**Kick-off: desk-clamped monitor arm**

Office fitters want an arm that lifts a single screen off the desk, so that people who share desks can set its height and angle in seconds. It clamps to the desk's rear edge. We plan 50,000 a year.

**Use**
- Screens of 2 to 9 kg, with VESA 75 x 75 or 100 x 100 mm holes for M4. Take the centre of mass as 30 mm in front of the mounting face.
- One hand moves the screen and it stays where it is left, upright at every height. No movement of a 9 kg screen should need more than 35 N at its edge (170 mm from its centre).
- Screen centre from 280 mm or lower to 450 mm or higher above the desk, with at least 230 mm of travel in one lift.
- Reach of at least 450 mm from the clamp's axis to the mounting face.
- Pan 80° and tilt 30° each way; landscape to portrait.
- Two cables of up to 6.5 mm led along the arm, fitted with their plugs on.

**Desk**
- Tops 18 to 50 mm thick. The clamp may take 100 mm of depth and 110 mm of width on the desk, and 35 mm behind its edge, where there is often a wall.
- One person fits it with hand keys from above, without crawling under the desk.
- It must hold the rated screen at full reach in any direction.

**Strength and mass**
- Nothing may yield under 1.5 times the 9 kg screen's weight.
- Under 3 kg without the screen.
- Dry, heated offices.

**Making**
We are a maker of metal office fittings. Tooling is justified at this volume, but we have no welding bay, and the assembly line does no hand fitting or shimming.

---

## What the screen does to the arm

The 9 kg screen weighs about 90 N, 30 mm in front of its mounting. Three load cases set most sizes:

- **Arm straight out to the rear.** The mounting face is 502 mm from the clamp's axis and the load 532 mm. About the desk's edge, 22.5 mm behind the axis, the screen gives 90 N × 0.509 m = 46 N m. The arm's own weight adds an estimated 6 N m.
- **Upper arm across the lower one.** The load is 366 mm from the elbow's axis and twists the lower arm with 33 N m.
- **Tilt.** The load is 67 mm in front of the tilt axis: 6.0 N m.

## Choices that shape the arm

| Question | Chosen | Rejected, and why |
|---|---|---|
| Carrying the weight | Gas spring, 900 N | Counterweight on an equal lever: about 10 kg, against 3 kg allowed. Coil of equally flat force: 3.5 mm wire on a 15 mm mean diameter needs 82 turns, 287 mm solid, where 155 mm is free |
| Gaining height | Rigid sloping lower arm, 166 mm out and 203 mm up | Flat arm with a 40 mm rise: screen centre tops out near 343 mm, short of 450. Pole and flat arm: one more piece and joint |
| Tightening the clamp | Screw down through the swivel post | Screw from below: the fitter must crawl. Screw 35 mm behind the post: 3.1 kN × 43.5 mm to the pad's centre puts about 135 N m on the jaw's guides |
| Holding the tilt | Adjustable friction | Torsion spring alone: lighter to tilt up, but needs its own setting for each screen |

## Lifting without tipping the screen

Two links, 213 mm between pivots and 24 mm apart, join elbow and front knuckle as a parallelogram, so the knuckle stays upright. From -30° to +45° the travel is 213 × (sin 45° + sin 30°) = 257 mm. The screen's centre runs from 249 to 506 mm above the desk.

The spring lies between the links. Its rear eye sits on a slider, and a screw moves this 5.5 to 23 mm below the balance point. With the arm level and the slider at 23 mm, the spring gives 991 N × 22.7/210 = 107 N of lift. Screen, head and links need about 97 N, which leaves 10% in hand. At 5.5 mm the lift is 25 N, close to the 27 N that a 2 kg screen needs.

The slider's track leans 10°. On an upright track the 9 kg setting would drop from 105 N at the bottom to 83 N at +40°, because the spring weakens as it extends. With the lean it stays between 95 and 97 N.

The upper link is pulled with up to (90 N × 126.5 mm + 943 N × 14 mm) / (24 mm × cos 30°) = 1.18 kN. That is at -30°, where the spring's horizontal push is 943 N, and it puts 590 N on each of the link's pivots. Light disc springs at the lower pivots add drag, so small errors of balance don't move the screen.

## Clamping from above

An M8 screw hangs in the hollow post and draws up a C-shaped jaw. At 5 N m it pulls 5 / (0.2 × 0.008) = 3.1 kN. That holds 3.1 kN × 22.5 mm = 70 N m about the desk's edge, against 52 N m.

With the force centred on its pad, the jaw's back sees 3.1 kN × 35.5 mm / 180 mm³ = 610 MPa in bending, so the jaw is 6 mm C45, hardened and tempered to a yield above 700 MPa. A steel sole plate and rubber pad carry the force to the desk's edge; without them the cast rim would bear on the top. The opening runs from 12.5 to 60.5 mm.

## Swivels and head

Both swivels run a steel pin of 21.8 mm in an acetal bush with a 37.5 mm sleeve. The lower pin carries 90 N × 0.532 m + 6 N m = 54 N m, so the worst pressure is 6 × 54,000 / (21.8 × 37.5²) = 11 MPa. One set screw presses a tongue of the bush on the pin for drag; another enters a groove and keeps the arm from being lifted off.

The head pans on a 14 mm spigot. For tilt, disc springs press two nylon flanges with 2.5 kN: 2 × 2,500 N × 0.2 × 8.4 mm = 8.4 N m of friction, over the 6.0 N m needed. The VESA plate turns on a central bolt, whose head is sunk in the plate's dish.

## Pieces, and what each process asks

| Pieces | Material | Process | Effect on the shape |
|---|---|---|---|
| Base, lower arm, elbow, upper link, knuckle, swivel block | Aluminium A380 | Die casting, machined seats, powder coat | Draft, cored walls, stock in the seats |
| Lower link; tilt bracket | S460MC, 2 mm; S235, 2.5 mm | Progressive die, powder coat | One thickness, holes clear of bends |
| VESA plate | S355, 2 mm | Blanked, dished, then pierced | Sloped dish; hole pattern stays true |
| Jaw | C45, 6 mm | Blanked, bent, tapped, hardened | 9 mm inside bends |
| Sole plate, pan washer | S235 | Pierced and blanked, zinc | Flat |
| Post, elbow pin | 11SMnPb30 | Turned and knurled, zinc | One chucking each |
| Tension screw, pivot screws, hub bolt | 23MnB4, class 8.8 | Cold heading, thread rolling | Plain steps |
| Slider | Sintered steel | Pressed, drilled, tapped | One outline along the pressing axis |
| Swivel bushes, washers | Acetal | Moulded | Tapered bores in the bushes |
| Link, pan and head bushes | PA6-GF30 | Moulded | Thin flanges |
| Cable cover, clip, pivot caps | ABS | Moulded | Even walls, snaps |
| Pads | Rubber | Steel-rule die | Flat |

The gas spring, standard screws, nuts, disc springs, dowels and feet are bought. Nothing is welded, and adjusting screws replace shims.

## Putting it together

1. Hang the clamp screw in the post, fit its retainer, and press the post into the base. Press in the elbow pin and the bushes.
2. Pin the spring's rod to the slider. Put both in the elbow, then the tension screw and the hollow keeper screw that sets its end play.
3. Pin the spring's tube to the knuckle. With the arm up and the tension wound right up, the spring is unloaded; lay in the lower pivots' disc springs, then fit the lower link and after it the upper.
4. Build the head. Fit jaw, sole plate and pads to the base.
5. The customer clamps the base, stacks the arms, sets four set screws, lays in the cables and snaps on the cover and the clip.

## Against the brief

The model doesn't yet have the changes named below: a torsion spring for tilt, a stronger jaw and, unless the buyer allows the lean, closer pivot fits.

- **VESA 75 and 100:** met, with 5 mm holes for M4.
- **2 to 9 kg:** not yet shown for 9 kg. At +30° the lift is at its least, 104 N against about 97 N, or 7% in hand. The gas spring's tolerance and its loss of gas over the years have to be set against that before release.
- **Stays where left:** to be tested. Tilt has 8.4 N m against 6.0; lift relies on pivot friction, estimated at 6 N or more.
- **35 N at the edge:** missed for tilting up. The hand works against weight and friction: (6.0 + 8.4) / 0.17 = 85 N. Before release, a torsion spring has to carry 3.5 N m: friction of 3.0 N m then holds 2 to 9 kg, and the hand needs (6.0 - 3.5 + 3.0) / 0.17 = 32 N. Its windup over 30° each way has to be worked out and the hand's force tested, and it needs room in the bracket. Lifting, swinging and panning are estimated at 12 to 20 N and turning to portrait at 24 N, to be tested.
- **Height and travel:** met, 249 to 506 mm and 257 mm.
- **Reach:** met, 502 mm.
- **Pan, tilt, portrait:** met; 93° of pan each way, at least 87° of tilt with the bare plate, and free rotation. A wide screen clears the upper arm within the brief's angles: at 80° of pan its rear half stands at least 67 mm to the side, and at 30° of tilt it is steeper (60°) than the upper arm ever is (45°). With the elbow bent, a wide screen that is set low and panned toward the lower arm can meet that arm before 80°.
- **Cables:** met; the narrowest passage is 15.3 x 10.5 mm, and two cables take 13 x 6.5 mm. They are laid in with cover and clip off, so no plug has to pass through.
- **Desk of 18 to 50 mm:** met, the jaw opens from 12.5 to 60.5 mm.
- **Room:** met; 86 mm deep and 96 mm wide on the desk, at most 32 mm behind its edge.
- **Fitting from above:** met, a 6 mm key turns the clamp screw down through the post.
- **Holding at full reach:** met by calculation at 5 N m on the key, 70 against 52 N m. How much pull is left once the rubber pads settle has to be tested.
- **1.5 times the load:** to be tested. With the head panned 90°, the end of the lower link's bend is estimated at 358 MPa. S355 yields at 355, so the link is of S460MC, which yields at 460 MPa but springs back more in the die. To the rear, this overload (75 N m) would start to lift the base. The screw's pull then grows to 75 N m / 22.5 mm = 3.3 kN, and the jaw sees 660 MPa in bending and 18 MPa in tension. Its yield of 700 MPa is only 3% higher, and 5 N m alone reaches it if the screw's friction factor is 0.18, not 0.2. The jaw therefore needs a higher yield or a thicker section before it is tested at this load.
- **Under 3 kg:** estimated at 2.6 kg, to be weighed.
- **Dry offices:** met; the steel pieces we make are painted, plated or blackened.
- **No welding or shimming:** met.

Trade-offs I accept:

- The clamp screw is out of reach once the arm is stacked, so moving the base means taking the arm off.
- Five screws are specials.

Still open:

- There is no swing stop, so the arm can reach a wall. The buyer has to be asked whether to add one.
- Pivot play may tilt mid-weight screens by about half a degree, and a 9 kg screen panned by 90° may lean by an estimated 1.2°. The brief wants it upright, so the pivots need closer fits, or the buyer must say how much lean is allowed.

design.py (build123d, millimetres) builds the pieces and their assembly, and ends with product, the parts list, where each made piece names the folder of its shop programs. Its other words: bodies: what moves as one, the first standing still; joins: how the copies of a body hold; joints: a tree, each at 0 in the pose drawn; stops: copies that meet at the end of a range; loops: pins that close a linkage; couples: gears, screws, belts and cables; springs: their two ends; order: each copy with the way it comes from, and how far; show: about six seconds of the product at work; stands: false if it is held, hung or bolted down; mounted: what a wall, door or bench holds; tube: a soft hose that may be pinched shut; carries: the load of its use; yearly: how many are made in a year; spec: the ratings, loads, sizes and flows of such a product. Part 1 of 2:

FILE: design.py
"""Gas-spring monitor arm for screens of 2 to 9 kg, with a desk clamp that is tightened from above."""
from functools import cache
from math import acos, atan2, cos, degrees, hypot, radians, sin, tan

from build123d import *

# Castings, seats and fits
WALL, DRAFT, CORE_DRAFT, BORE_DRAFT, STOCK = 3, 1.5, 2, 1.3, 0.25
HUB_R = 17.5
SEAT_D, POST_SEAT, PIN_SEAT, BUSH_SEAT, JOURNAL_D, GROOVE_D, GROOVE_W = 25, 16, 24, 38, 22, 17, 6
JOURNAL_TAPER = tan(radians(0.6))  # journals follow the draft in the swivel bush's bore
FLANGE, PLAY, END_PLAY, TIGHT, BOLT_HOLE = 1, 0.2, 0.3, 0.05, 8.2
BUSH_PLAY, PIVOT_PLAY = 0.2, 0.15  # in swivels and link pivots as moulded; each bush closes a little as it is pressed in

# Base and clamp
BASE_REAR, BASE_FRONT, BASE_W, BASE_H = -43, 62, 96, 20
TOWER_H, TOWER_REAR, ROOF_Z = 74, -42, 55.5
CLEAT_X, CLEAT_Z, CLEAT_W, CLEAT_H = -52, 32, 24, 12
VENT_Y, VENT_Z, VENT_L, VENT_H = 21, 4.5, 17, 3
FOOT_D, FOOT_T, FOOT_X, FOOT_Y = 12, 1, (-16, 51), 38.5
FEET = [(x, y) for x in FOOT_X for y in (-FOOT_Y, FOOT_Y)]
JAW_T, JAW_W, JAW_REAR, JAW_TIP, JAW_CORNER = 6, 30, -30, 32, 6
JAW_R = 1.5 * JAW_T  # the tightest bend in steel that hardens
PAD_L, PAD_T, DESK = JAW_TIP - JAW_REAR - JAW_T - JAW_R, 4, 20
# A steel sole plate and its pad spread the clamp's force up to the desk's edge; ribs guide the jaw's back
SOLE_T, SOLE_Z, SOLE_THREAD, SOLE_NOTCH, DESK_EDGE, GUIDE_Y, GUIDE_GAP = 2.5, 1.5, 7, -13, -22.5, 8, 1.1
SOLE_X, SOLE_Y, SOLE_HOLE, SOLE_SINK = BASE_FRONT - WALL - 0.5, BASE_W / 2 - WALL - 0.5, 3.4, 6.72  # for ISO 10642 M3
STAND = SOLE_T - SOLE_Z + FOOT_T
JAW_SHUT = 12.5  # desks of 16 to 60, with travel in hand for the pads' squeeze and the jaw's spring
JAW_OPEN, JAW_H = JAW_SHUT + ROOF_Z - SOLE_Z - JAW_T, JAW_T + PAD_T + JAW_SHUT + STAND + ROOF_Z
POST_L, POST_GROOVE, POST_BORE, RECESS_D, CLAMP_SCREW_L = 46.5, 41.5, 9, 13.5, 100
RECESS_H = TOWER_H + POST_L - CLAMP_SCREW_L - SOLE_Z
CLAMP_TORQUE = 5  # newton metres, before the arm goes on: 3 kN, which the springy jaw keeps as the pads settle

# Lower arm
REACH, RISE, CROWN_R, CREST_SLOPE, KEEL_SLOPE, ARM_WALL = 166, 203, 120, 37, 39, 3.5
CREST = Plane(Pos(HUB_R, 0, 47) * Rot(0, CREST_SLOPE, 0))
KEEL = Plane(Pos(-HUB_R, 0, 27.5) * Rot(0, 180 + KEEL_SLOPE, 0))
ARM_ENDS = [Rot(180, 0, 0), Pos(-REACH, 0, RISE)]
PIN_L, PIN_GROOVE, DRAG_Z, TONGUE_W, LOCK_GAP = 40, 28, 17, 8, 0.6
SWIVELS = [ARM_ENDS[0], ARM_ENDS[1] * Rot(0, 0, 180)]
DRAG_SCREWS = [at * Pos(0, 0, -DRAG_Z) * Rot(0, 90, 0) for at in SWIVELS]
LOCK_SCREWS = [at * Pos(0, 0, FLANGE - groove) * Rot(0, 90, 0) for at, groove in zip(SWIVELS, (POST_GROOVE, PIN_GROOVE))]
CHANNEL_W, RIB_IN, COVER_L, COVER_T, COVER_OUT = 30, 11, 108, 1.5, 2.5
COVER_AT, SNAP_IN, SNAP_H, SNAP_W, SNAP_R = KEEL.location * Pos(88, 0), 7.2, 3, 30.8, 10  # grooves for the cover's barbs
SNAP_L = COVER_L + 17
CROSS_X, CROSS_PITCH = -84, 34
CROSSES, RIBBED = [[CROSS_X + k * CROSS_PITCH for k in steps] for steps in ((-1, 0, 1), (-1.5, 1.5))]

# Parallelogram
LINK_L, GAP, PIVOT_X, PIVOT_Z = 213, 24, 26, 64
LIFT, LIFT_LOW, LIFT_HIGH = 40, -30, 45
CHEEK, CHEEK_R, FORK_W, LINK_FLANGE = 12.5, 5.5, 11.2, 0.8
LINK_IN = CHEEK + LINK_FLANGE + PLAY
DRAG_D, DRAG_T = 16, 0.4  # light disc springs press on the lower bushes' flanges, for drag and against side play
UPPER_Y, UPPER_R, UPPER_WEB, UPPER_EYE, UPPER_END, END_R, CAP_D = 19.5, 8.5, 2.5, 3.5, 2.5, 4.5, 13
REAR_PAD, FRONT_PAD, CAP_H, CAP_RIB = (11, 20), (8.5, 27), 2.7, 0.2
LOWER_T, LOWER_R, EAR_R, WEB_REAR, WEB_FRONT = 2, 1.6, 8.5, 21.5, 11.5
LOWER_L = (LINK_L**2 - (WEB_REAR - WEB_FRONT) ** 2) ** 0.5
LOWER_EYES = [(0, WEB_REAR), (LOWER_L, WEB_FRONT)]
HEEL_X, WEB_ENDS, NOTCH_X, NOTCH_R = 7, (16, 200), 33, 8
UPPER_SIDE = [(0, 0, UPPER_R), (10, -22, 3), (LINK_L - 5, -10.5, 5), (LINK_L, 0, UPPER_R)]
LOWER_SIDE = [(LOWER_L + 1.5, LOWER_R + LOWER_T + 7, 7), *[(x, z, EAR_R) for x, z in LOWER_EYES[::-1]], (HEEL_X, LOWER_R + LOWER_T + 2, 2)]
STOP_RELIEF = [(x, WEB_REAR + (EAR_R * LINK_L - x * (WEB_REAR - WEB_FRONT)) / LOWER_L - depth, 1.5)
               for x, depth in ((42, 0), (40, 5), (26, 5), (21.5, 0))]  # the low stop's pad dips in here as the arm rises
LINK_ENDS = [Pos(0, 0, 0), Pos(LINK_L, 0, 0) * Rot(0, 0, 180)]
KNUCKLE_PIVOTS = [Pos(0, 0, 0), Pos(0, 0, -GAP)]
ELBOW_PIVOTS = [Pos(PIVOT_X, 0, PIVOT_Z) * at for at in KNUCKLE_PIVOTS]
PIVOT_D, PIVOT_HEAD, PIVOT_THREAD, EYE_SEAT = 8, 10.5, 6.4, 10
CLIP_X, CLIP_L, CLIP_W, CLIP_H, CLIP_T = 118, 68, 18.5, 12, 1.5
SLIT_X, SLIT_PITCH, SLIT_LEAN, SLITS, FINGERS = 3, 6.3, 35, (-3, -2, -1, 2, 3), (-1.5, 2.5)
HOOKS = [k * SLIT_PITCH + SLIT_X for k in FINGERS]
HOOK_L, BARB, SLOT_L, SLOT_W = 3, 0.7, 5, 2.7
HOOK_SLOTS = [(CLIP_X + x, s * (CLIP_W + END_PLAY - SLOT_W) / 2) for x in HOOKS for s in (-1, 1)]

# Counterbalance: the offsets balance 2 to 10 kg, and the leaning track evens out the spring's rising force
EYE_DROP, DOWEL_D, TRACK_LEAN, SCREW_X, TRACK_X = 10, 6, 10, -10.5, -16.2
TRACK = Pos(PIVOT_X, 0, PIVOT_Z - EYE_DROP) * Rot(0, -TRACK_LEAN, 0)
OFFSET, OFFSETS = 20.5, (5.5, 23)
SLIDER_W, SLIDER_H, SLIDER_SLOT = 10.8, 22, 5.2  # so long that the spring's thrust stays on its back, and off the screw
SCREW_L, SCREW_HEAD, HEAD_BORE, TIP_BORE, GREASE_HOLE = 41, 3.5, 11, 9.2, 3
SCREW_AT = TRACK * Pos(SCREW_X, 0, SLIDER_H / 2 - OFFSETS[0])
# The screw turns between two thrust washers; a hollow screw, which the key passes, sets its end play
TIP_WASHER, HEAD_WASHER, KEEPER_D, KEEPER_H, KEEPER_BOSS, KEEPER_PLAY = 0.8, 1, 12, 4, 8.2, 0.1
KEEPER_TOP, KEEPER_THREAD = SCREW_HEAD + HEAD_WASHER + KEEPER_PLAY + KEEPER_H, KEEPER_H + 2
SPRING_L, STROKE, EYE_L, TUBE_L, ROD_L = 227, 50, 22, 127, 100  # at its free length with the arm up and the offset at its largest

# Head
PAN_X, NOSE_Z, NUT_Z, PAN_FLOOR, PAN_RECESS = 28.5, -17.5, -3.5, 10.5, 21
STEP_X = PAN_X - CHEEK - 0.8
# The block pans on a spigot, whose square top keeps a steel washer, and so the bolt, from turning with it
SPIGOT_D, PAN_SEAT, PAN_FLANGE, SQUARE, SQUARE_R, WASHER_D, WASHER_T = 14, 16, 24, 11.4, 3.6, 20, 2
SPIGOT_H, SPIGOT_TAPER = 2 * FLANGE + PAN_FLOOR + WASHER_T - 0.5, tan(radians(DRAFT))
TILT_X, TILT_Z, BOSS_R = 31, 9.5, 12
HEAD_SEAT, FRICTION_D, BACKING_D, DISC_T = 11, 23, 36, 1  # disc springs load the friction faces
TILT_DISCS, TILT_DISC_T, TILT_CONE = 3, 0.9, 0.4  # nested, and pressed to half their free cone: 2.5 kN, or 8.4 N m of friction
BRACKET_T, BRACKET_H, BRACKET_X, BRACKET_EAR, EAR_HOLES = 2.5, 48, 29.5, 13, (8.4, 10.5)  # the far hole takes a clinch nut
BRACKET_W = 2 * (CHEEK + FLANGE + BRACKET_T)
VESA, VESA_HOLE = (75, 100), 5  # VESA MIS-D, for M4 screws
TIP_R, WAIST, WAIST_R, PLATE_T, DISH, DISH_R = 8, 41, 25, 2, 4.5, (20, 25)
HUB_HEAD, HUB_HEAD_H, HUB_SHANK, HUB_L = 21, 3, 5, 19
SCREEN_WEIGHT, SCREEN_CENTRE = 90, 30  # the rated screen in newtons, and its centre in front of the plate

UP = (Align.CENTER, Align.CENTER, Align.MIN)
DOWN = (Align.CENTER, Align.CENTER, Align.MAX)
CUT, KEEP = Mode.SUBTRACT, Mode.INTERSECT
SIDES = [Rot(90, 0, 0), Rot(-90, 0, 0)]


def both(places, y):
    """On the near and the far side of each place, with z pointing outward."""
    return [place * side * Pos(0, 0, y) for place in places for side in SIDES]


def around(*circles):
    """Corners (x, y, radius) of the outline that runs anticlockwise round circles; a negative radius is a hollow."""
    ways = [atan2(b[1] - a[1], b[0] - a[0]) - acos((a[2] - b[2]) / hypot(b[0] - a[0], b[1] - a[1]))
            for a, b in zip(circles, circles[1:] + circles[:1])]
    return [(x + r * (cos(a) + cos(b)) / (1 + cos(a - b)), y + r * (sin(a) + sin(b)) / (1 + cos(a - b)), abs(r))
            for (x, y, r), a, b in zip(circles, ways[-1:] + ways, ways)]


def outline(corners):
    """A face from its corners (x, y, radius), anticlockwise."""
    with BuildSketch() as face:
        with BuildLine():
            FilletPolyline([c[:2] for c in corners], radius=[c[2] for c in corners], close=True)
        make_face()
    return face.sketch


def mirrored(corners):
    """Corners on the near side, from rear to front, and then their mirror images."""
    return corners + [(x, -y, r) for x, y, r in corners[::-1]]


def oblong(x0, x1, width, r0=0, r1=0, draft=0):
    """A face along x with corner radii r0 and r1 at its ends; with draft it widens toward x1."""
    a, b = width / 2, width / 2 + (x1 - x0) * tan(radians(draft))
    return outline([(x0, -a, r0), (x1, -b, r1), (x1, b, r1), (x0, a, r0)])


def channel(width, height, thickness, radius):
    """The section of a bent U, open toward +y, with its outside on y = 0."""
    a, b, r = width / 2, width / 2 - thickness, radius + thickness
    return outline([(-a, 0, r), (a, 0, r), (a, height, 0), (b, height, 0), (b, thickness, radius),
                    (-b, thickness, radius), (-b, height, 0), (-a, height, 0)])


def drafted(face, depth, angle, plane=Plane.XY, both=False):
    """A face drawn out from a plane with draft."""
    with BuildPart() as prism:
        extrude(face, depth, dir=(0, 0, 1))
        draft(prism.faces().filter_by(Plane.XY, reverse=True), Plane.XY, angle)
        if both:
            mirror(about=Plane.XY)
    return plane * prism.part


def hexagon(across, depth):
    """A hexagon below z = 0."""
    with BuildPart() as prism:
        with BuildSketch():
            RegularPolygon(across / 2, 6, major_radius=False)
        extrude(amount=-depth)
    return prism.part


def ring(bore, outside, height):
    with BuildPart() as washer:
        Cylinder(outside / 2, height, align=UP)
        Hole(bore / 2)
    return washer.part


def seat_core(end, roof):
    """The cored hole that is bored to a seat: into the casting from an end face, as far as the roof plane."""
    with BuildPart() as core:
        with Locations(end):
            Cone(SEAT_D / 2 - STOCK - 70 * tan(radians(BORE_DRAFT)), SEAT_D / 2 - STOCK, 70, align=DOWN)
        split(bisect_by=roof, keep=Keep.BOTTOM)
    return core.part


def fork_core(corners):
    """The room between two cheeks, open toward +x."""
    with BuildPart() as core:
        extrude(Plane.XZ * outline(corners), CHEEK, both=True)
        extrude(oblong(min(corners)[0], 80, FORK_W, 0, 0, DRAFT), 90, both=True, mode=KEEP)
        fillet(core.faces().sort_by(SortBy.AREA)[-2:].edges(), 0.8)
    return core.part


def drag_seats(pivot):
    """A ring groove in each cheek, which takes a drag spring's rim; the link's bush rides up its cone."""
    return [at * ring(PIVOT_D, DRAG_D + 2 * PLAY, 1) for at in both([pivot], CHEEK - DRAG_T)]


def slab(inset):
    """The base's foot, or its hollow so far inside it."""
    top = BASE_H - inset
    with BuildPart() as part:
        add(drafted(oblong(BASE_REAR - 20, 2 * BASE_FRONT, BASE_W + 32, 36), BASE_H, 55, Plane.XY.offset(-inset)))
        fillet(part.edges().group_by(Axis.Z)[-1], 10 - inset)
        side = [(2 * BASE_REAR, -5, 0), (BASE_FRONT, -5, 0), (BASE_FRONT, top - 3, 0), (BASE_FRONT - 10, top, 10), (2 * BASE_REAR, top, 0)]
        extrude(Plane.XZ * outline(side), BASE_W, both=True, mode=KEEP)
        plan = oblong(BASE_REAR + inset, BASE_FRONT - inset, BASE_W - 2 * inset, 18 - inset, 6 - inset)
        add(drafted(plan, BASE_H + 1, CORE_DRAFT), mode=KEEP)
    return part.part


def tower_radius(z):
    return HUB_R + (TOWER_H - z) * tan(radians(CORE_DRAFT))


def tower(inset, angle=CORE_DRAFT):
    r = tower_radius(0) - inset
    with BuildPart() as part:
        add(drafted(oblong(TOWER_REAR + inset, r, 2 * r, 7 - inset, r), TOWER_H, angle))
        split(bisect_by=Plane(Pos(-40, 0, 51.5) * Rot(0, -26, 0)).offset(-inset), keep=Keep.BOTTOM)
    return part.part


@cache
def base_casting():
    with BuildPart() as pockets:  # ribbed underside
        add(slab(WALL))
        r = tower_radius(0) + 1.5
        add(drafted(oblong(BASE_REAR, r, 2 * r, 0, r), BASE_H, CORE_DRAFT, -Plane.XY.offset(BASE_H - WALL)), mode=CUT)
        for plane, places in ((Plane.YZ, (-9, 9)), (Plane.XZ, (FOOT_X[0], 8, 34))):
            with BuildSketch(plane), Locations([(p, 0) for p in places]):
                Polygon((-1.2, 0), (1.2, 0), (2, BASE_H), (-2, BASE_H))
            extrude(amount=BASE_W, both=True, mode=CUT)
        for x, y in FEET:  # bosses for the sole plate's screws, tied to the side walls
            add(drafted(Pos(x, y) * Rot(0, 0, 90 if y > 0 else -90) * oblong(-3.5, 20, 7, 3.5), BASE_H, -CORE_DRAFT), mode=CUT)
        walls = pockets.faces().filter_by(lambda face: abs(face.normal_at().Z) < 0.1)
        fillet(walls.edges().filter_by_position(Axis.Z, 0.1, BASE_H), 0.8)
    with BuildPart() as shaft:  # the jaw's way up the tower
        add(tower(WALL, DRAFT))
        add(drafted(oblong(-10, HUB_R, 3 * HUB_R), TOWER_H - ROOF_Z, 3, -Plane.XY.offset(TOWER_H)), mode=CUT)
        with Locations((0, 0, ROOF_Z)):
            Cone(SEAT_D / 2 + 2, SEAT_D / 2 + WALL, 20, align=UP, mode=CUT)
            Cone(8.2, 8.7, 6, align=UP)
        for y in (-GUIDE_Y, GUIDE_Y):
            add(drafted(Pos(0, y) * oblong(TOWER_REAR, JAW_REAR - GUIDE_GAP, 2.5), TOWER_H, -BORE_DRAFT), mode=CUT)
        fillet(shaft.edges().filter_by_position(Axis.Z, 0.1, TOWER_H), 0.6)
    with BuildPart() as base:
        add(slab(0))
        top = base.faces().filter_by(lambda face: face.normal_at().Z > 0.1)
        fillet([edge for edge in top.edges() if edge in (base.faces() - top).edges()], 2)
        add(tower(0) + Cone(tower_radius(0), HUB_R, TOWER_H, align=UP, mode=Mode.PRIVATE))
        fillet(base.edges(Select.NEW).filter_by_position(Axis.Z, 1, BASE_H + 1), 1.5)
        for face in (oblong(CLEAT_X, TOWER_REAR + 3, 5), oblong(CLEAT_X - 2, CLEAT_X + 2.5, CLEAT_W, 1, 1)):
            add(drafted(face, CLEAT_H, CORE_DRAFT, Plane.XY.offset(CLEAT_Z)))  # cleat for cables and keys
        add([pockets.part, shaft.part], mode=CUT)
        add(slab(WALL).split(Plane.XY.offset(SOLE_Z), Keep.BOTTOM), mode=CUT)
        vent = oblong(-VENT_L / 2, VENT_L / 2, VENT_H, 1, 1)
        for y in (-VENT_Y, VENT_Y):
            add(drafted(vent, WALL + 1, 5, Plane((BASE_FRONT, y, VENT_Z), (0, 1, 0), (-1, 0, 0))), mode=CUT)
        add(seat_core(Pos(0, 0, TOWER_H), -Plane.XY.offset(TOWER_H - POST_SEAT + STOCK)), mode=CUT)
    return base.part


def make_base():
    with BuildPart() as base:
        add(base_casting())
        with Locations((0, 0, TOWER_H)):
            Hole(SEAT_D / 2, POST_SEAT)
        with Locations(FEET):
            Hole(1.5, SOLE_Z + SOLE_THREAD)
    return base.part


JAW_NOTCH = [(x, -JAW_W / 2 - END_PLAY, 2) for x in (SOLE_NOTCH, DESK_EDGE)]
SOLE_PLATE = mirrored([*JAW_NOTCH, (DESK_EDGE, -SOLE_Y, 4), (SOLE_X, -SOLE_Y, 4)])
WING_X, WING_Y = (FOOT_X[0] + FOOT_D / 2 + 1, FOOT_X[1] - FOOT_D / 2 - 1), (FOOT_D / 2 + 1 - FOOT_Y, 4 - SOLE_Y)
SOLE_PAD = mirrored([*JAW_NOTCH, *[(x, WING_Y[k], 3) for x, k in
                                   ((DESK_EDGE, 0), (WING_X[0], 0), (WING_X[0], 1), (WING_X[1], 1), (WING_X[1], 0), (SOLE_X - 3, 0))]])


def make_sole_plate():
    with BuildPart() as plate:  # the open jaw lands on it, and the feet cover its screws
        extrude(outline(SOLE_PLATE), SOLE_T)
        Hole(POST_BORE / 2)
        with Locations(FEET), Locations(Rot(180, 0, 0)):
            CounterSinkHole(SOLE_HOLE / 2, SOLE_SINK / 2, counter_sink_angle=90)
    return plate.part


def make_sole_pad():
    with BuildPart() as pad:
        extrude(outline(SOLE_PAD), FOOT_T)
    return pad.part


def swivel_pin(seat, length, groove):
    """A knurled head below z = 0, and a journal with a groove for the set screw that keeps it in."""
    r = (JOURNAL_D - BUSH_PLAY) / 2
    with BuildPart() as pin:
        Cylinder((SEAT_D + TIGHT) / 2, seat, align=DOWN)  # the knurl is drawn plain
        Cone(r, r - length * JOURNAL_TAPER, length, align=UP)
        rims = pin.edges().filter_by(GeomType.CIRCLE).sort_by(Axis.Z)
        chamfer([rims[0], rims[-1]], 1)
        add(Pos(0, 0, groove - GROOVE_W / 2) * ring(GROOVE_D, SEAT_D, GROOVE_W), mode=CUT)
    return pin.part


def make_post():
    with BuildPart() as post:  # hollow for the clamp screw
        add(swivel_pin(POST_SEAT, POST_L, POST_GROOVE))
        with Locations((0, 0, POST_L)):
            CounterBoreHole(POST_BORE / 2, RECESS_D / 2, RECESS_H)
    return post.part


def make_elbow_pin():
    return swivel_pin(PIN_SEAT, PIN_L, PIN_GROOVE)


def make_jaw():
    with BuildPart() as jaw:
        extrude(oblong(JAW_REAR, JAW_TIP, JAW_W, 0, JAW_CORNER), JAW_H / 2)
        extrude(oblong(JAW_REAR, JAW_W / 2, JAW_W, 0, JAW_W / 2), JAW_H)  # top flange
        spine = Plane((JAW_REAR, 0, JAW_H / 2), (0, 0, 1), (0, 1, 0))
        extrude(spine * channel(JAW_H, JAW_TIP - JAW_REAR, JAW_T, JAW_R), JAW_W, both=True, mode=KEEP)
        with Locations((0, 0, JAW_H)):
            Hole(4, JAW_T)  # tapped M8
    return jaw.part


def make_jaw_pad():
    with BuildPart() as pad:
        extrude(oblong(-PAD_L, 0, JAW_W, 1, JAW_CORNER), PAD_T)
    return pad.part


def rib_edge(x):
    return KEEL.offset(-RIB_IN).intersect(Axis((x, 0, 0), (0, 0, 1))).Z


def arm_pockets():
    """Between crossed ribs, which carry the twist when the upper arm stands across the lower one."""
    with BuildSketch() as cells:
        add(oblong(RIBBED[0] + 2, RIBBED[1] - 2, CHANNEL_W - 2.4))
        with Locations([(x, 0) for x in CROSSES]):
            Circle(4.3, mode=CUT)
            for side in (-1, 1):
                Rectangle(60, 2, rotation=side * degrees(atan2(CHANNEL_W, CROSS_PITCH)), mode=CUT)
        for rounding in (-2.3, 2.3):
            offset(amount=rounding)
    with BuildPart() as pockets:
        for cell in cells.faces():
            add(drafted(cell, 54, DRAFT, Plane.XY.offset(rib_edge(cell.bounding_box().max.X) - 2)))
        split(bisect_by=CREST.offset(-ARM_WALL), keep=Keep.BOTTOM)
        fillet(pockets.faces().filter_by(CREST).edges(), 0.8)
    return pockets.part

@cache
def lower_arm_casting():
    with BuildPart() as hollow:  # cable channel
        with BuildSketch(Plane(KEEL.origin, (0, 1, 0), KEEL.x_dir)):
            Polygon((-CHANNEL_W / 2, 1), (1.6 - CHANNEL_W / 2, -40), (CHANNEL_W / 2 - 1.6, -40), (CHANNEL_W / 2, 1))
        extrude(amount=2 * REACH, both=True)
        with BuildSketch(Plane.XZ):
            Polygon((6 - REACH, 0), (-12.5, 0), (-17.5, RISE), (11 - REACH, RISE))
            Polygon(*[(x, rib_edge(x)) for x in RIBBED], (RIBBED[1] + 4, RISE), (RIBBED[0] - 2, RISE), mode=CUT)
        extrude(amount=HUB_R, both=True, mode=KEEP)
        split(bisect_by=CREST.offset(-ARM_WALL), keep=Keep.BOTTOM)
        for x, r in ((0, HUB_R - 0.3), (-REACH, 11.5)):
            with Locations((x, 0)):
                Cone(r, r + 4.5, RISE, rotation=(0, 0, 90), align=UP, mode=CUT)
        mouth = hollow.faces().sort_by(Axis(KEEL.origin, KEEL.z_dir))[-1]
        fillet(hollow.edges() - mouth.edges(), 0.8)
        add(arm_pockets())
    with BuildPart() as arm:
        extrude(oblong(-REACH - HUB_R, HUB_R, 2 * HUB_R, HUB_R, HUB_R), RISE)
        for plane in (CREST, KEEL):
            with Locations(plane.offset(-CROWN_R)):
                Cylinder(CROWN_R, 4 * REACH, rotation=(0, 90, 0), mode=KEEP)
        crowns = arm.faces().filter_by(GeomType.CYLINDER).sort_by(SortBy.AREA)[-2:]
        fillet(crowns.sort_by(Axis.Z)[-1].edges(), 4)
        with Locations(ARM_ENDS):
            Cylinder(HUB_R, 37, align=DOWN)
        add(hollow.part, mode=CUT)
        for end, roof in zip(ARM_ENDS, (CREST, KEEL)):
            add(seat_core(end, roof.offset(-ARM_WALL)), mode=CUT)
            fillet(arm.edges(Select.LAST).filter_by(GeomType.ELLIPSE), 0.8)
    return arm.part


def make_lower_arm():
    with BuildPart() as arm:
        add(lower_arm_casting())
        with Locations(ARM_ENDS):
            Hole(SEAT_D / 2, BUSH_SEAT)
        with Locations(DRAG_SCREWS + LOCK_SCREWS):
            Cylinder(2.5, HUB_R + 1, align=UP, mode=CUT)
        with BuildSketch(Plane(COVER_AT).offset(-SNAP_IN)):
            RectangleRounded(SNAP_L, SNAP_W, SNAP_R)
        extrude(amount=-SNAP_H, mode=CUT)
    return arm.part


def cover_core():
    with BuildPart() as core:
        trough = oblong(COVER_T - COVER_OUT, 30, CHANNEL_W - 2 * COVER_T - 1.8, 4.5, 0, DRAFT)
        extrude(Plane.YZ * Rot(0, 0, -90) * trough, COVER_L, both=True)
    return core.part


def make_cable_cover():
    """A trough with a barb along each edge, ramped both ways: it is pushed on, and peeled off from one end."""
    leg, barb = CHANNEL_W / 2 - 0.65, SNAP_W / 2 - 0.1
    side = [(-COVER_OUT, 0.25 - leg, 6), (SNAP_IN - PLAY, -leg, 0), (SNAP_IN + 0.5, -barb, 0), (SNAP_IN + 0.9, -barb, 0), (SNAP_IN + SNAP_H, 0.35 - leg, 0)]
    with BuildPart() as cover:  # 25 x 12 inside, and open at both ends
        extrude(Plane.YZ * Rot(0, 0, -90) * outline(mirrored(side)), COVER_L, both=True)
        add(drafted(oblong(-COVER_L / 2, COVER_L / 2, 2 * CHANNEL_W), RIB_IN, DRAFT, Plane.XY.offset(-SNAP_IN - 0.5), both=True), mode=KEEP)
        add(cover_core(), mode=CUT)
    return cover.part


def bush(bore, seat, length, flange, thickness=FLANGE, taper=0):
    """A bush that is pressed into its seat, with lead-ins: its flange stands on z = 0, the sleeve lies below."""
    with BuildPart() as part:  # one in every swivel and pivot
        Cylinder(flange / 2, thickness, align=UP)
        Cylinder((seat + TIGHT) / 2, length, align=DOWN)
        rims = part.edges().filter_by(GeomType.CIRCLE).sort_by(Axis.Z)
        chamfer([rims[0], rims[-1]], 0.3)
        with BuildSketch(Plane.XZ):
            Polygon((0, -length), (bore / 2 - (length + thickness) * taper, -length), (bore / 2, thickness), (0, thickness))
        revolve(mode=CUT)
        chamfer(part.edges(Select.LAST).filter_by(GeomType.CIRCLE).sort_by(Axis.Z)[-1 if taper else 0], 0.3)
    return part.part


def make_swivel_bush():
    """The drag screw presses its tongue on the journal; the elbow's lock screw passes beyond the tongue's tip."""
    root = 6 - DRAG_Z
    with BuildPart() as part:
        add(bush(JOURNAL_D, SEAT_D, BUSH_SEAT - 0.5, 2 * HUB_R - 4, taper=JOURNAL_TAPER))
        with BuildSketch(Plane.YZ * Rot(0, 0, 90)):
            add(oblong(FLANGE - PIN_GROOVE - GROOVE_W / 2, root, TONGUE_W + 2.4, 2, 0.5))
            add(oblong(-DRAG_Z - 5, root, TONGUE_W, 2), mode=CUT)
        extrude(amount=HUB_R, mode=CUT)
    return part.part


def make_upper_bush():
    return bush(PIVOT_D, EYE_SEAT, UPPER_EYE, 11.4, LINK_FLANGE)


def make_lower_bush():
    return bush(PIVOT_D, EYE_SEAT, LOWER_T + PLAY, DRAG_D, LINK_FLANGE)


def make_pan_bush():
    return bush(SPIGOT_D + BUSH_PLAY, PAN_SEAT, PAN_FLOOR - END_PLAY, PAN_FLANGE, taper=SPIGOT_TAPER)


def make_head_bush():
    return bush(BOLT_HOLE + PLAY, HEAD_SEAT, 5, FRICTION_D)


def elbow_cores():
    """The pin's seat, the slider's track and a lead for the bore that takes the tension screw's head."""
    roofs = Plane(Pos(0, 0, 50.5) * Rot(0, -30, 0)), Plane(TRACK * Pos(TRACK_X - 3.5, 0, 0) * Rot(0, 90, 0))
    with BuildPart() as seat:
        add(seat_core(Rot(180, 0, 0), roofs[1]))
        with PolarLocations(11, 2, -48, 96, endpoint=True):
            Cone(3.5, 2.6, 53, align=UP)  # flutes that core out the shoulders
        split(bisect_by=roofs[0], keep=Keep.BOTTOM)
    top, bottom = SLIDER_H / 2 - OFFSETS[0], -SLIDER_H / 2 - OFFSETS[1]
    (x0, _, z0), (x1, _, z1), (x2, _, z2) = [(TRACK * Pos(x, 0, z)).position
                                             for x, z in ((TRACK_X, bottom), (TRACK_X, top + 1), (SCREW_X + KEEPER_BOSS + 0.3, top + 1))]
    fork = fork_core([(x0, z0, 0), (29, z0 - 0.5, 0.5), (31, 8, 0), (80, 6, 0), (80, 82, 0), (x2, 80, 0), (x2, z2, 1), (x1, z1, 0)])
    with BuildPart() as bore:
        with Locations(SCREW_AT.position - (0.8, 0, 1)):
            Cone(HEAD_BORE / 2 - 1.5, HEAD_BORE / 2 + 0.5, 40, align=UP)
    return seat.part, fork, bore.part


@cache
def elbow_casting():
    with BuildPart() as elbow:
        extrude(outline(mirrored([(-HUB_R, -HUB_R, HUB_R), (15, -HUB_R, 1), (16, -CHEEK, 1), (45, -CHEEK, 0)])), 80)
        side = around((-20, -12, 0), (36, 23.5, 3), (PIVOT_X, PIVOT_Z, CHEEK_R), (-20, 43.5, 0))
        add(drafted(outline(side), HUB_R + 1, DRAFT, Plane.XZ, both=True), mode=KEEP)
        Cylinder(HUB_R, 18, align=UP)
        with Locations(SCREW_AT):
            Cylinder(KEEPER_BOSS, KEEPER_TOP, align=UP)
        add([*elbow_cores(), *drag_seats(ELBOW_PIVOTS[1])], mode=CUT)
    return elbow.part


def make_elbow():
    with BuildPart() as elbow:
        add(elbow_casting())
        Hole(SEAT_D / 2, PIN_SEAT)
        with Locations(ELBOW_PIVOTS), Locations(Plane.XZ):
            Hole(2.5)
        with Locations(SCREW_AT * Pos(0, 0, KEEPER_TOP)):
            Hole(KEEPER_D / 2, KEEPER_THREAD)
            Hole(HEAD_BORE / 2, KEEPER_TOP)
            Hole(TIP_BORE / 2, KEEPER_TOP + SCREW_L + TIP_WASHER)
            Hole(GREASE_HOLE / 2)
    return elbow.part


def make_slider():
    with BuildPart() as slider:
        with BuildSketch():
            add(oblong(TRACK_X + TIGHT, 5.5, SLIDER_W, 1, 0.5))
            add(oblong(-5.9, 10, SLIDER_SLOT, 0.5), mode=CUT)
        extrude(amount=SLIDER_H / 2, both=True)
        with Locations((SCREW_X, 0, 0)):
            Hole(3)
        with Locations(Plane.XZ):
            Hole(DOWEL_D / 2)
    return slider.part


def headed(steps, key, socket):
    """A screw from its steps (diameter, top, bottom), head first, with a hex socket."""
    with BuildPart() as screw:
        for d, top, bottom in steps:
            with Locations((0, 0, top)):
                Cylinder(d / 2, top - bottom, align=DOWN)
        rims = screw.edges().filter_by(GeomType.CIRCLE).sort_by(Axis.Z)
        chamfer([rims[0], rims[-1]], 0.5)
        add(Pos(0, 0, steps[0][1]) * hexagon(key, socket), mode=CUT)
    return screw.part


def pivot_steps(shoulder, head=1):
    """A shoulder that seats on the cheek at z = 0, with an M5 thread below it."""
    steps = [(PIVOT_D - PIVOT_PLAY, shoulder, 0), (3.9, 0, -0.8), (5, -0.8, -PIVOT_THREAD)]
    return [(PIVOT_HEAD, shoulder + head, shoulder)] + steps if head else steps


# Special screws as (steps, key, socket depth)
TENSION_SCREW = [(HEAD_BORE - 0.5, SCREW_HEAD, 0), (4.8, 0, -1), (6, -1, -SCREW_L)], 4, 2.3
UPPER_SCREW = pivot_steps(LINK_IN - CHEEK + UPPER_EYE + END_PLAY), 4, 3
LOWER_SCREW = pivot_steps(LINK_IN - CHEEK + LOWER_T + END_PLAY), 4, 2.4
PIVOT_STUD = pivot_steps(3.5, head=0), 4, 2.2
HUB_BOLT = [(HUB_HEAD, HUB_HEAD_H, 0), (8, 0, -HUB_SHANK), (7.2, -HUB_SHANK, -HUB_SHANK - 1.5), (8, -HUB_SHANK - 1.5, -HUB_L)], 5, 2.8


def make_tension_screw():
    return headed(*TENSION_SCREW)


def make_upper_screw():
    return headed(*UPPER_SCREW)


def make_lower_screw():
    return headed(*LOWER_SCREW)


def make_pivot_stud():
    return headed(*PIVOT_STUD)


def make_hub_bolt():
    return headed(*HUB_BOLT)


@cache
def upper_link_casting():
    across, roof = Plane((0, 0, 0), (0, 0, -1), (1, 0, 0)), UPPER_R - UPPER_WEB
    with BuildPart() as hollow:
        extrude(across * oblong(-roof, 30, 2 * (UPPER_Y - WALL), 1.5, 0, CORE_DRAFT), 2 * LINK_L, both=True)
        # at both ends, two steps under the eyes land on the lower link's edges and end the lift
        high, low = [EAR_R - GAP * cos(radians(lift)) for lift in (LIFT_HIGH, LIFT_LOW)]
        (start, end), (step, tail) = REAR_PAD, [LINK_L - x for x in FRONT_PAD]
        rear = [(-12, high, 0), (start - 0.5, high, 1), (start, low, 1), (end, low, 1), (end + 1, UPPER_R, 0), (-12, UPPER_R, 0)]
        front = [(tail + 1, high, 1), (step - 0.5, high, 1), (step, low, 1), (LINK_L + 12, low, 0), (LINK_L + 12, UPPER_R, 0), (tail, UPPER_R, 0)]
        for eye in (rear, front):
            extrude(Plane.XZ * outline(eye), UPPER_Y, both=True, mode=CUT)
        gap = 2 * (LINK_IN - STOCK)
        add(drafted(oblong(-20, LINK_L + 20, gap), roof + 13, DRAFT, Plane.XY.offset(-13)))
        with Locations(LINK_ENDS):
            add(drafted(oblong(-20, UPPER_END, gap, 0, END_R), 25, DRAFT, Plane.XY.offset(-13)))
    with BuildPart() as link:
        extrude(Plane.XZ * outline(around(*UPPER_SIDE)), UPPER_Y + 1, both=True)
        extrude(across * oblong(-UPPER_R, 30, 2 * UPPER_Y - 0.3, 1.5, 0, 1), 2 * LINK_L, both=True, mode=KEEP)
        add(hollow.part, mode=CUT)
    return link.part


def make_upper_link():
    with BuildPart() as link:
        add(upper_link_casting())
        for end, pad in zip(LINK_ENDS, (REAR_PAD[1], FRONT_PAD[1])):
            extrude(end * oblong(-20, UPPER_END, 2 * LINK_IN, 0, END_R), 20, both=True, mode=CUT)
            with Locations(end * Pos(0, 0, UPPER_R - UPPER_WEB)):
                Box(2 * pad + 4, 2 * LINK_IN, 30, align=DOWN, mode=CUT)
        with Locations(both(LINK_ENDS, LINK_IN + UPPER_EYE)):
            Cylinder(CAP_D / 2, 5, align=UP, mode=CUT)
            Hole(EYE_SEAT / 2, 5)
    return link.part


def lower_flange(circles):
    corners = around(*circles)
    return corners[:2] + STOP_RELIEF + corners[2:]


def make_lower_link():
    width = 2 * (LINK_IN + LOWER_T)
    with BuildPart() as link:
        extrude(Plane.XZ * outline(lower_flange(LOWER_SIDE)), width / 2, both=True)
        extrude(oblong(*WEB_ENDS, width), LOWER_R + LOWER_T)  # the bends end square, short of the ears
        extrude(Plane.YZ * channel(width, 40, LOWER_T, LOWER_R), 2 * LINK_L, both=True, mode=KEEP)
        with BuildSketch():
            add(oblong(0, NOTCH_X, 2 * NOTCH_R, 0, NOTCH_R))
            with Locations(HOOK_SLOTS):
                RectangleRounded(SLOT_L, SLOT_W, LOWER_T / 2)
        extrude(amount=LOWER_T, mode=CUT)
        with Locations(Plane.XZ), Locations(LOWER_EYES):
            Hole(EYE_SEAT / 2)
    return link.part


def make_cable_clip():
    y, catch = CLIP_W / 2, LOWER_T + PLAY
    with BuildPart() as clip:
        with BuildSketch(Plane.XZ):
            Trapezoid(CLIP_L, CLIP_H, 48, rotation=180, align=(Align.CENTER, Align.MIN))
            with Locations([(k * SLIT_PITCH + SLIT_X, 0) for k in SLITS]):
                SlotOverall(22, 1.6, rotation=90 - SLIT_LEAN, mode=CUT)
        extrude(amount=y, both=True)
        fillet(clip.edges().filter_by(Axis.X).group_by(Axis.Z)[0], CLIP_T + 1)
        with BuildSketch(*[Plane.YZ.offset(x) for x in HOOKS]):  # snap hooks on the fingers between the slits
            Polygon((0, 0), (y, 0), (y, catch), (y + BARB, catch), (y + BARB, catch + 0.5), (y - 0.4, catch + 2.5), (0, catch + 2.5))
            mirror(about=Plane.YZ)
        extrude(amount=HOOK_L / 2, both=True)
        add(clip_core(), mode=CUT)
    return clip.part


def clip_core():
    with BuildPart() as core:
        trough = oblong(CLIP_T - CLIP_H, 30, CLIP_W - 2 * CLIP_T - PLAY, 1, 0, 0.6)
        extrude(Plane.YZ * Rot(0, 0, 90) * trough, CLIP_L, both=True)
    return core.part


def knuckle_cores():
    """Room for the spring's eye, a pocket that keeps the locknut from turning, and the step round the spigot."""
    room = [(-18, -14, 1.5), (-7, -14.5, 5), (-7, -30.5, 6), (1, -31, 1), (1, -40, 0), (40, -41, 0),
            (40, 11, 0), (2, 10, 0), (2, 3.2, 0.5), (-12.5, 2.7, 1.5), (-12.5, -3, 2), (-18, -3.3, 1.5)]
    seat = [(STEP_X, 0, 0.8), (50, 0, 0), (51, 30, 0), (STEP_X - 1, 30, 0)]
    with BuildSketch() as pocket:
        RegularPolygon(6.7 + 50 * tan(radians(CORE_DRAFT)), 6, major_radius=False)
        fillet(pocket.vertices(), 2.4)
    return (Rot(0, 0, 180) * fork_core(room), drafted(pocket.sketch, 50, CORE_DRAFT, Plane((PAN_X, 0, NUT_Z - 50))),
            extrude(Plane.XZ * outline(seat), CHEEK, both=True, mode=Mode.PRIVATE))


def spigot():
    journal = SPIGOT_H - WASHER_T
    with BuildPart() as part:
        Cone(SPIGOT_D / 2, SPIGOT_D / 2 - journal * SPIGOT_TAPER, journal, align=UP)
        add(drafted(oblong(-SQUARE / 2, SQUARE / 2, SQUARE, SQUARE_R, SQUARE_R), WASHER_T, DRAFT, Plane.XY.offset(journal)))
    return part.part


@cache
def knuckle_casting():
    chin = 10.5
    with BuildPart() as knuckle:
        side = [(-CHEEK_R, CHEEK_R - 0.1, CHEEK_R), (-chin, -GAP - chin, 8), (chin, -GAP - chin, 10), (chin, NOSE_Z, 6),
                (45, NOSE_Z, 0), (45, CHEEK_R + 1, 0)]
        add(drafted(outline(side), CHEEK, DRAFT, Plane.XZ, both=True))
        extrude(oblong(-20, PAN_X + CHEEK, 2 * CHEEK, 0, CHEEK), 50, both=True, mode=KEEP)
        add([*knuckle_cores(), *drag_seats(KNUCKLE_PIVOTS[1])], mode=CUT)
        add(Pos(PAN_X, 0) * spigot())
        with Locations((PAN_X, 0, NUT_Z)):
            Cone(BOLT_HOLE / 2 - 0.9, BOLT_HOLE / 2 - STOCK, SPIGOT_H - NUT_Z, align=UP, mode=CUT)
    return knuckle.part


def make_knuckle():
    with BuildPart() as knuckle:
        add(knuckle_casting())
        with Locations((PAN_X, 0, 0)):
            Hole(BOLT_HOLE / 2)
        with Locations(KNUCKLE_PIVOTS), Locations(Plane.XZ):
            Hole(2.5)
        with Locations((0, 0, -EYE_DROP)), Locations(Plane.XZ):
            Hole(DOWEL_D / 2)
    return knuckle.part


def swivel_block_cores():
    """From below the flat sole, a pocket and the bush's seat; from above the recess for the bolt's head."""
    with BuildPart() as under:
        add(drafted(oblong(13, 23, 20, 2, 2), 19, 2.5, Plane.XY.offset(-3)))
        fillet(under.edges().group_by(Axis.Z)[-1], 1)
        extrude(Plane.XZ * outline([(-16, -30, 0), (29, -30, 0), (28, -4, 0), (23.5, 0, 0), (-15, 0, 0)]), CHEEK, both=True)
        Cone(PAN_SEAT / 2 - STOCK, PAN_SEAT / 2 - 0.8, PAN_FLOOR, align=UP)
    with BuildPart(Plane.XY.offset(PAN_FLOOR)) as recess:
        Cone(PAN_RECESS / 2, PAN_RECESS / 2 + 2, 40, align=UP)
        fillet(recess.edges().sort_by(Axis.Z)[0], 0.5)
    return under.part, recess.part


@cache
def swivel_block_casting():
    front, low = TILT_X + BOSS_R, TILT_Z - BOSS_R
    with BuildPart() as block:
        side = [(-15, low, 0), (front, low, BOSS_R), (front, 23, BOSS_R), (-15, 17, 0)]
        add(drafted(outline(side), CHEEK, DRAFT, Plane.XZ, both=True))
        extrude(oblong(-CHEEK, 60, 2 * CHEEK, CHEEK), 50, both=True, mode=KEEP)
        add(swivel_block_cores(), mode=CUT)
        with Locations((TILT_X, 0, TILT_Z)), Locations(SIDES):
            Cone(HEAD_SEAT / 2 - 0.8, HEAD_SEAT / 2 - STOCK, CHEEK, align=UP, mode=CUT)
    return block.part


def make_swivel_block():
    with BuildPart() as block:
        add(swivel_block_casting())
        Hole(PAN_SEAT / 2)
        with Locations(Pos(TILT_X, 0, TILT_Z) * SIDES[0]):
            Hole(HEAD_SEAT / 2)
    return block.part


def make_thrust_washer():
    return ring(SPIGOT_D, WASHER_D, FLANGE)  # on the floor of the block's recess


def make_pan_washer():
    with BuildPart() as washer:
        with BuildSketch():
            Circle(WASHER_D / 2)
            RectangleRounded(SQUARE + PLAY, SQUARE + PLAY, SQUARE_R, mode=CUT)
        extrude(amount=WASHER_T)
    return washer.part


BRACKET_SIDE = around((BRACKET_X - 2 * BRACKET_T, -BRACKET_H / 2, 0), (BRACKET_X - 2 * BRACKET_T, BRACKET_H / 2, 0), (0, 0, BRACKET_EAR))


def make_tilt_bracket():
    with BuildPart() as bracket:
        extrude(Plane.XZ * outline(BRACKET_SIDE), BRACKET_W / 2, both=True)
        extrude(oblong(BRACKET_X - 2 * BRACKET_T, BRACKET_X, BRACKET_W), BRACKET_H / 2, both=True)
        extrude(Pos(BRACKET_X, 0) * Rot(0, 0, 90) * channel(BRACKET_W, 50, BRACKET_T, BRACKET_T), BRACKET_H, both=True, mode=KEEP)
        with Locations(Plane.YZ.offset(BRACKET_X)):
            Hole(BOLT_HOLE / 2)
        for side, d in zip(SIDES, EAR_HOLES):
            with Locations(side):
                Cylinder(d / 2, BRACKET_W, align=UP, mode=CUT)
    return bracket.part


STAR = around(*[(far * cos(radians(a + turn)), far * sin(radians(a + turn)), r) for a in range(0, 360, 90)
                for turn, far, r in ((0, WAIST + WAIST_R, -WAIST_R), (45, VESA[1] / 2**0.5, TIP_R))])

def dish(top, far):
    """The section of the plate's face (top = 0) or back (top = -PLATE_T), from its axis outward."""
    shift = -top * tan(atan2(DISH, DISH_R[1] - DISH_R[0]) / 2)
    return [(0, top - DISH, 0), (DISH_R[0] + shift, top - DISH, 4 - top), (DISH_R[1] + shift, top, 6 + top), (far, top, 0)]


def make_vesa_plate():
    with BuildPart() as plate:
        revolve(Plane.XZ * outline(dish(-PLATE_T, 85) + dish(0, 85)[::-1]))
        extrude(outline(STAR), 10, both=True, mode=KEEP)
        Hole(BOLT_HOLE / 2)
        for pitch in VESA:
            with GridLocations(pitch, pitch, 2, 2):
                Hole(VESA_HOLE / 2)
    return plate.part


def make_friction_washer():
    return ring(BOLT_HOLE, HUB_HEAD, FLANGE)  # under the hub bolt's head


def make_backing_washer():
    return ring(BOLT_HOLE, BACKING_D, FLANGE)  # bears the whole floor of the plate's dish


def make_pivot_cap():
    with BuildPart() as cap:
        Cylinder((CAP_D + TIGHT) / 2, CAP_H, align=DOWN)
        chamfer(cap.edges().filter_by(GeomType.CIRCLE), 0.3)
        with Locations((0, 0, -1)):
            with PolarLocations(CAP_D / 2 + CAP_RIB - 0.5, 12):  # crush ribs
                Cone(0.4, 0.5, CAP_H - 1.4, align=DOWN)
            Cylinder(PIVOT_HEAD / 2 + END_PLAY, 2, align=DOWN, mode=CUT)
    return cap.part


def spring_end(eye, diameter, length, bore=0):
    """Half of the gas spring: an eye at the origin, and its rod or tube along +x."""
    with BuildPart() as end:
        extrude(Plane.XZ * oblong(-5.5, EYE_L, 11, 5.5), eye / 2, both=True)
        with Locations(Plane.XZ):
            Hole(DOWEL_D / 2 + 0.05)
        with Locations(Plane.YZ.offset(EYE_L + length)):
            Cylinder(diameter / 2, length, align=DOWN)
            if bore:
                Hole(bore / 2, length - 10)
    return end.part


def cap_screw(d, length, head, key):
    return headed([(head, d, 0), (d, 0, -length)], key, d / 2)


def set_screw(length):
    return headed([(5, 0, -length)], 2.5, 3)


def button_screw(d, length, head, key):
    with BuildPart() as screw:
        with BuildSketch(Plane.XZ):
            with BuildLine():
                rim = Polyline((0.38 * d, 0.55 * d), (0, 0.55 * d), (0, -length), (d / 2, -length), (d / 2, 0), (head / 2, 0), (head / 2, 0.08 * d))
                RadiusArc(rim @ 0, rim @ 1, d)
            make_face()
        revolve()
        add(Pos(0, 0, 0.55 * d) * hexagon(key, 0.35 * d), mode=CUT)
    return screw.part


def sunk_screw(d, length, head, key):
    with BuildPart() as screw:
        Cone(d / 2, head / 2, (head - d) / 2, align=DOWN)
        Cylinder(d / 2, length, align=DOWN)
        add(hexagon(key, 0.4 * d), mode=CUT)
    return screw.part


def hollow_screw(d, length, key):
    with BuildPart() as screw:
        Cylinder(d / 2, length, align=DOWN)
        add(hexagon(key, length), mode=CUT)
    return screw.part


def m8_locknut():
    with BuildPart() as nut:
        add(Pos(0, 0, 6.8) * hexagon(13, 6.8))
        Cylinder(6, 9.2, align=UP)
        Hole(4)
    return nut.part


def m8_clinch_nut():
    with BuildPart() as nut:
        Cylinder(6.35, 5.5, align=UP)
        Cylinder(EAR_HOLES[1] / 2, 2.2, align=DOWN)
        Hole(4)
    return nut.part


def plain(diameter, length, align=UP):
    with BuildPart() as part:
        Cylinder(diameter / 2, length, align=align)
    return part.part


# Where each body stands, from the desk up to the screen
base_at = Pos(0, 0, JAW_T + PAD_T + DESK + STAND)
sole_at = base_at * Pos(0, 0, SOLE_Z - SOLE_T)
post_at = base_at * Pos(0, 0, TOWER_H)
arm_at = post_at * Pos(0, 0, FLANGE)
elbow_at = arm_at * Pos(-REACH, 0, RISE + FLANGE)
upper_at = elbow_at * Pos(PIVOT_X, 0, PIVOT_Z) * Rot(0, -LIFT, 0)
knuckle_at = upper_at * Pos(LINK_L, 0, 0) * Rot(0, LIFT, 0)
rear_at, front_at = Pos(0, 0, -GAP) * upper_at, Pos(0, 0, -GAP) * knuckle_at
lower_at = rear_at * Rot(0, -degrees(acos(LOWER_L / LINK_L)), 0) * Pos(0, 0, -WEB_REAR)
tension_at = elbow_at * SCREW_AT
slider_at = elbow_at * TRACK * Pos(0, 0, -OFFSET)
span = (knuckle_at * Pos(0, 0, -EYE_DROP)).position - slider_at.position
rod_at = Pos(slider_at.position) * Rot(0, -degrees(atan2(span.Z, span.X)), 0)
tube_at = rod_at * Pos(span.length, 0, 0) * Rot(0, 180, 0)
block_at = knuckle_at * Pos(PAN_X, 0, FLANGE)
washer_at = block_at * Pos(0, 0, PAN_FLOOR + FLANGE)
bracket_at = block_at * Pos(TILT_X, 0, TILT_Z)
hub_at = bracket_at * Pos(BRACKET_X, 0, 0) * Rot(0, 90, 0)
plate_at = hub_at * Pos(0, 0, FLANGE + PLATE_T + DISH)

if __name__ == "__main__":
    uppers, flip = [upper_at, knuckle_at], Rot(180, 0, 0)
    # disc springs are drawn as plain rings, and the retainer without its teeth
    nut, disc, tilt_disc = m8_locknut(), ring(8.2, 16, DISC_T), TILT_DISC_T + TILT_CONE / TILT_DISCS
    near, far = both([bracket_at], BRACKET_W / 2)
    assembly = Compound(children=[
        base_at * make_base(),  # Base-1
        post_at * make_post(),  # Post-1
        sole_at * make_sole_plate(),  # Sole plate-1
        *[sole_at * Pos(x, y) * flip * sunk_screw(3, 8, SOLE_SINK, 2) for x, y in FEET],  # Sole screw
        sole_at * Pos(0, 0, -FOOT_T) * make_sole_pad(),  # Sole pad-1
        *[sole_at * Pos(x, y) * plain(FOOT_D, FOOT_T, DOWN) for x, y in FEET],  # Foot
        Pos(0, 0, 0) * make_jaw(),  # Jaw-1
        Pos(JAW_TIP, 0, JAW_T) * make_jaw_pad(),  # Jaw pad-1
        post_at * Pos(0, 0, POST_L - RECESS_H) * cap_screw(8, CLAMP_SCREW_L, 13, 6),  # Clamp screw-1
        post_at * Pos(0, 0, -POST_SEAT - PLAY) * flip * ring(8, 15, 1.3),  # Retainer-1
        arm_at * make_lower_arm(),  # Lower arm-1
        *[arm_at * at * make_swivel_bush() for at in SWIVELS],  # Swivel bush
        *[arm_at * at * Pos(0, 0, SEAT_D / 2 + 5) * set_screw(5) for at in DRAG_SCREWS],  # Drag screw
        *[arm_at * at * Pos(0, 0, GROOVE_D / 2 + LOCK_GAP + 8) * set_screw(8) for at in LOCK_SCREWS],  # Lock screw
        arm_at * COVER_AT * make_cable_cover(),  # Cable cover-1
        elbow_at * make_elbow(),  # Elbow-1
        elbow_at * flip * make_elbow_pin(),  # Elbow pin-1
        tension_at * make_tension_screw(),  # Tension screw-1
        tension_at * Pos(0, 0, -SCREW_L) * flip * ring(3.2, 9, TIP_WASHER),  # Tip washer-1
        tension_at * Pos(0, 0, KEEPER_TOP - KEEPER_H) * flip * ring(5.3, 10, HEAD_WASHER),  # Head washer-1
        tension_at * Pos(0, 0, KEEPER_TOP) * hollow_screw(KEEPER_D, KEEPER_H, 6),  # Keeper screw-1
        slider_at * make_slider(),  # Slider-1
        rod_at * spring_end(5, 10, ROD_L),  # Gas spring rod-1
        tube_at * spring_end(10, 18.5, TUBE_L, 10.1),  # Gas spring tube-1
        slider_at * SIDES[0] * Pos(0, 0, -5) * plain(DOWEL_D, 10),  # Rod dowel-1
        tube_at * SIDES[0] * Pos(0, 0, -12) * plain(DOWEL_D, 24),  # Tube dowel-1
        upper_at * make_upper_link(),  # Upper link-1
        *[at * flip * make_upper_bush() for at in both(uppers, LINK_IN)],  # Upper bush
        *[at * make_upper_screw() for at in both(uppers, CHEEK)],  # Upper screw
        *[at * make_pivot_cap() for at in both(uppers, LINK_IN + UPPER_EYE + CAP_H)],  # Pivot cap
        lower_at * make_lower_link(),  # Lower link-1
        *[at * flip * make_lower_bush() for at in both([rear_at, front_at], LINK_IN)],  # Lower bush
        *[at * ring(8.2, DRAG_D, DRAG_T + PLAY) for at in both([rear_at, front_at], CHEEK - DRAG_T)],  # Drag spring
        *[at * make_pivot_stud() for at in both([rear_at], CHEEK)],  # Pivot stud
        *[at * make_lower_screw() for at in both([front_at], CHEEK)],  # Lower screw
        lower_at * Pos(CLIP_X, 0, 0) * make_cable_clip(),  # Cable clip-1
        knuckle_at * make_knuckle(),  # Knuckle-1
        block_at * make_swivel_block(),  # Swivel block-1
        block_at * flip * make_pan_bush(),  # Pan bush-1
        *[at * make_head_bush() for at in both([bracket_at], CHEEK)],  # Head bush
        block_at * Pos(0, 0, PAN_FLOOR) * make_thrust_washer(),  # Thrust washer-1
        washer_at * make_pan_washer(),  # Pan washer-1
        *[washer_at * Pos(0, 0, WASHER_T + k * DISC_T) * disc for k in range(2)],  # Disc spring
        washer_at * Pos(0, 0, WASHER_T + 2 * DISC_T) * button_screw(8, 30, 14, 5),  # Pan bolt-1
        knuckle_at * Pos(PAN_X, 0, NUT_Z) * flip * nut,  # Locknut-1
        bracket_at * make_tilt_bracket(),  # Tilt bracket-1
        far * m8_clinch_nut(),  # Tilt nut-1
        *[near * Pos(0, 0, k * tilt_disc) * ring(8.2, FRICTION_D, tilt_disc) for k in range(TILT_DISCS)],  # Tilt spring washer
        near * Pos(0, 0, TILT_DISCS * tilt_disc) * button_screw(8, 45, 14, 5),  # Tilt bolt-1
        hub_at * make_backing_washer(),  # Backing washer-1
        hub_at * Pos(0, 0, FLANGE + PLATE_T) * make_friction_washer(),  # Friction washer-1
        plate_at * make_vesa_plate(),  # VESA plate-1
        hub_at * Pos(0, 0, 2 * FLANGE + PLATE_T) * make_hub_bolt(),  # Hub bolt-1
        *[hub_at * flip * Pos(0, 0, BRACKET_T + k * DISC_T) * disc for k in range(2)],  # Disc spring
        hub_at * flip * Pos(0, 0, BRACKET_T + 2 * DISC_T) * nut,  # Locknut-2
    ])


def copies(name, *numbers):
    return [f"{name}-{n}" for n in numbers]


def made(material, finish, *names):
    return {name: {"folder": name.lower().replace(" ", "_"), "material": material, "finish": finish, "threads": THREADS.get(name, [])}
            for name in names}


def hinge(name, on, moves, at, axis, **more):
    return {"name": name, "type": "hinge", "on": on, "moves": moves, "at": at.position, "axis": axis, **more}


def put(way, travel, *names):
    return {"put": list(names), "from": way, "travel": travel}


def from_sides(name, numbers, inside=False):
    """Odd copies lie on the near side, even ones on the far side."""
    way = Y if inside else -Y
    return [put(way, 8 if inside else 20, *copies(name, *numbers[::2])), put(-way, 8 if inside else 20, *copies(name, *numbers[1::2]))]


def thread(male, d, pitch, start, end, at=Location()):
    return {"male": male, "d": d, "pitch": pitch, "from": (at * Pos(0, 0, start)).position, "to": (at * Pos(0, 0, end)).position}


X, Y, Z = Vector(1, 0, 0), Vector(0, 1, 0), Vector(0, 0, 1)
track, web = Plane(slider_at), Plane(lower_at)
GAS_SPRING = f"gas spring 900 N, stroke {STROKE} mm, {SPRING_L} mm long, tube 18.5, rod 10"
FOUR, DISCS = (1, 2, 3, 4), copies("Tilt spring washer", *range(1, TILT_DISCS + 1))
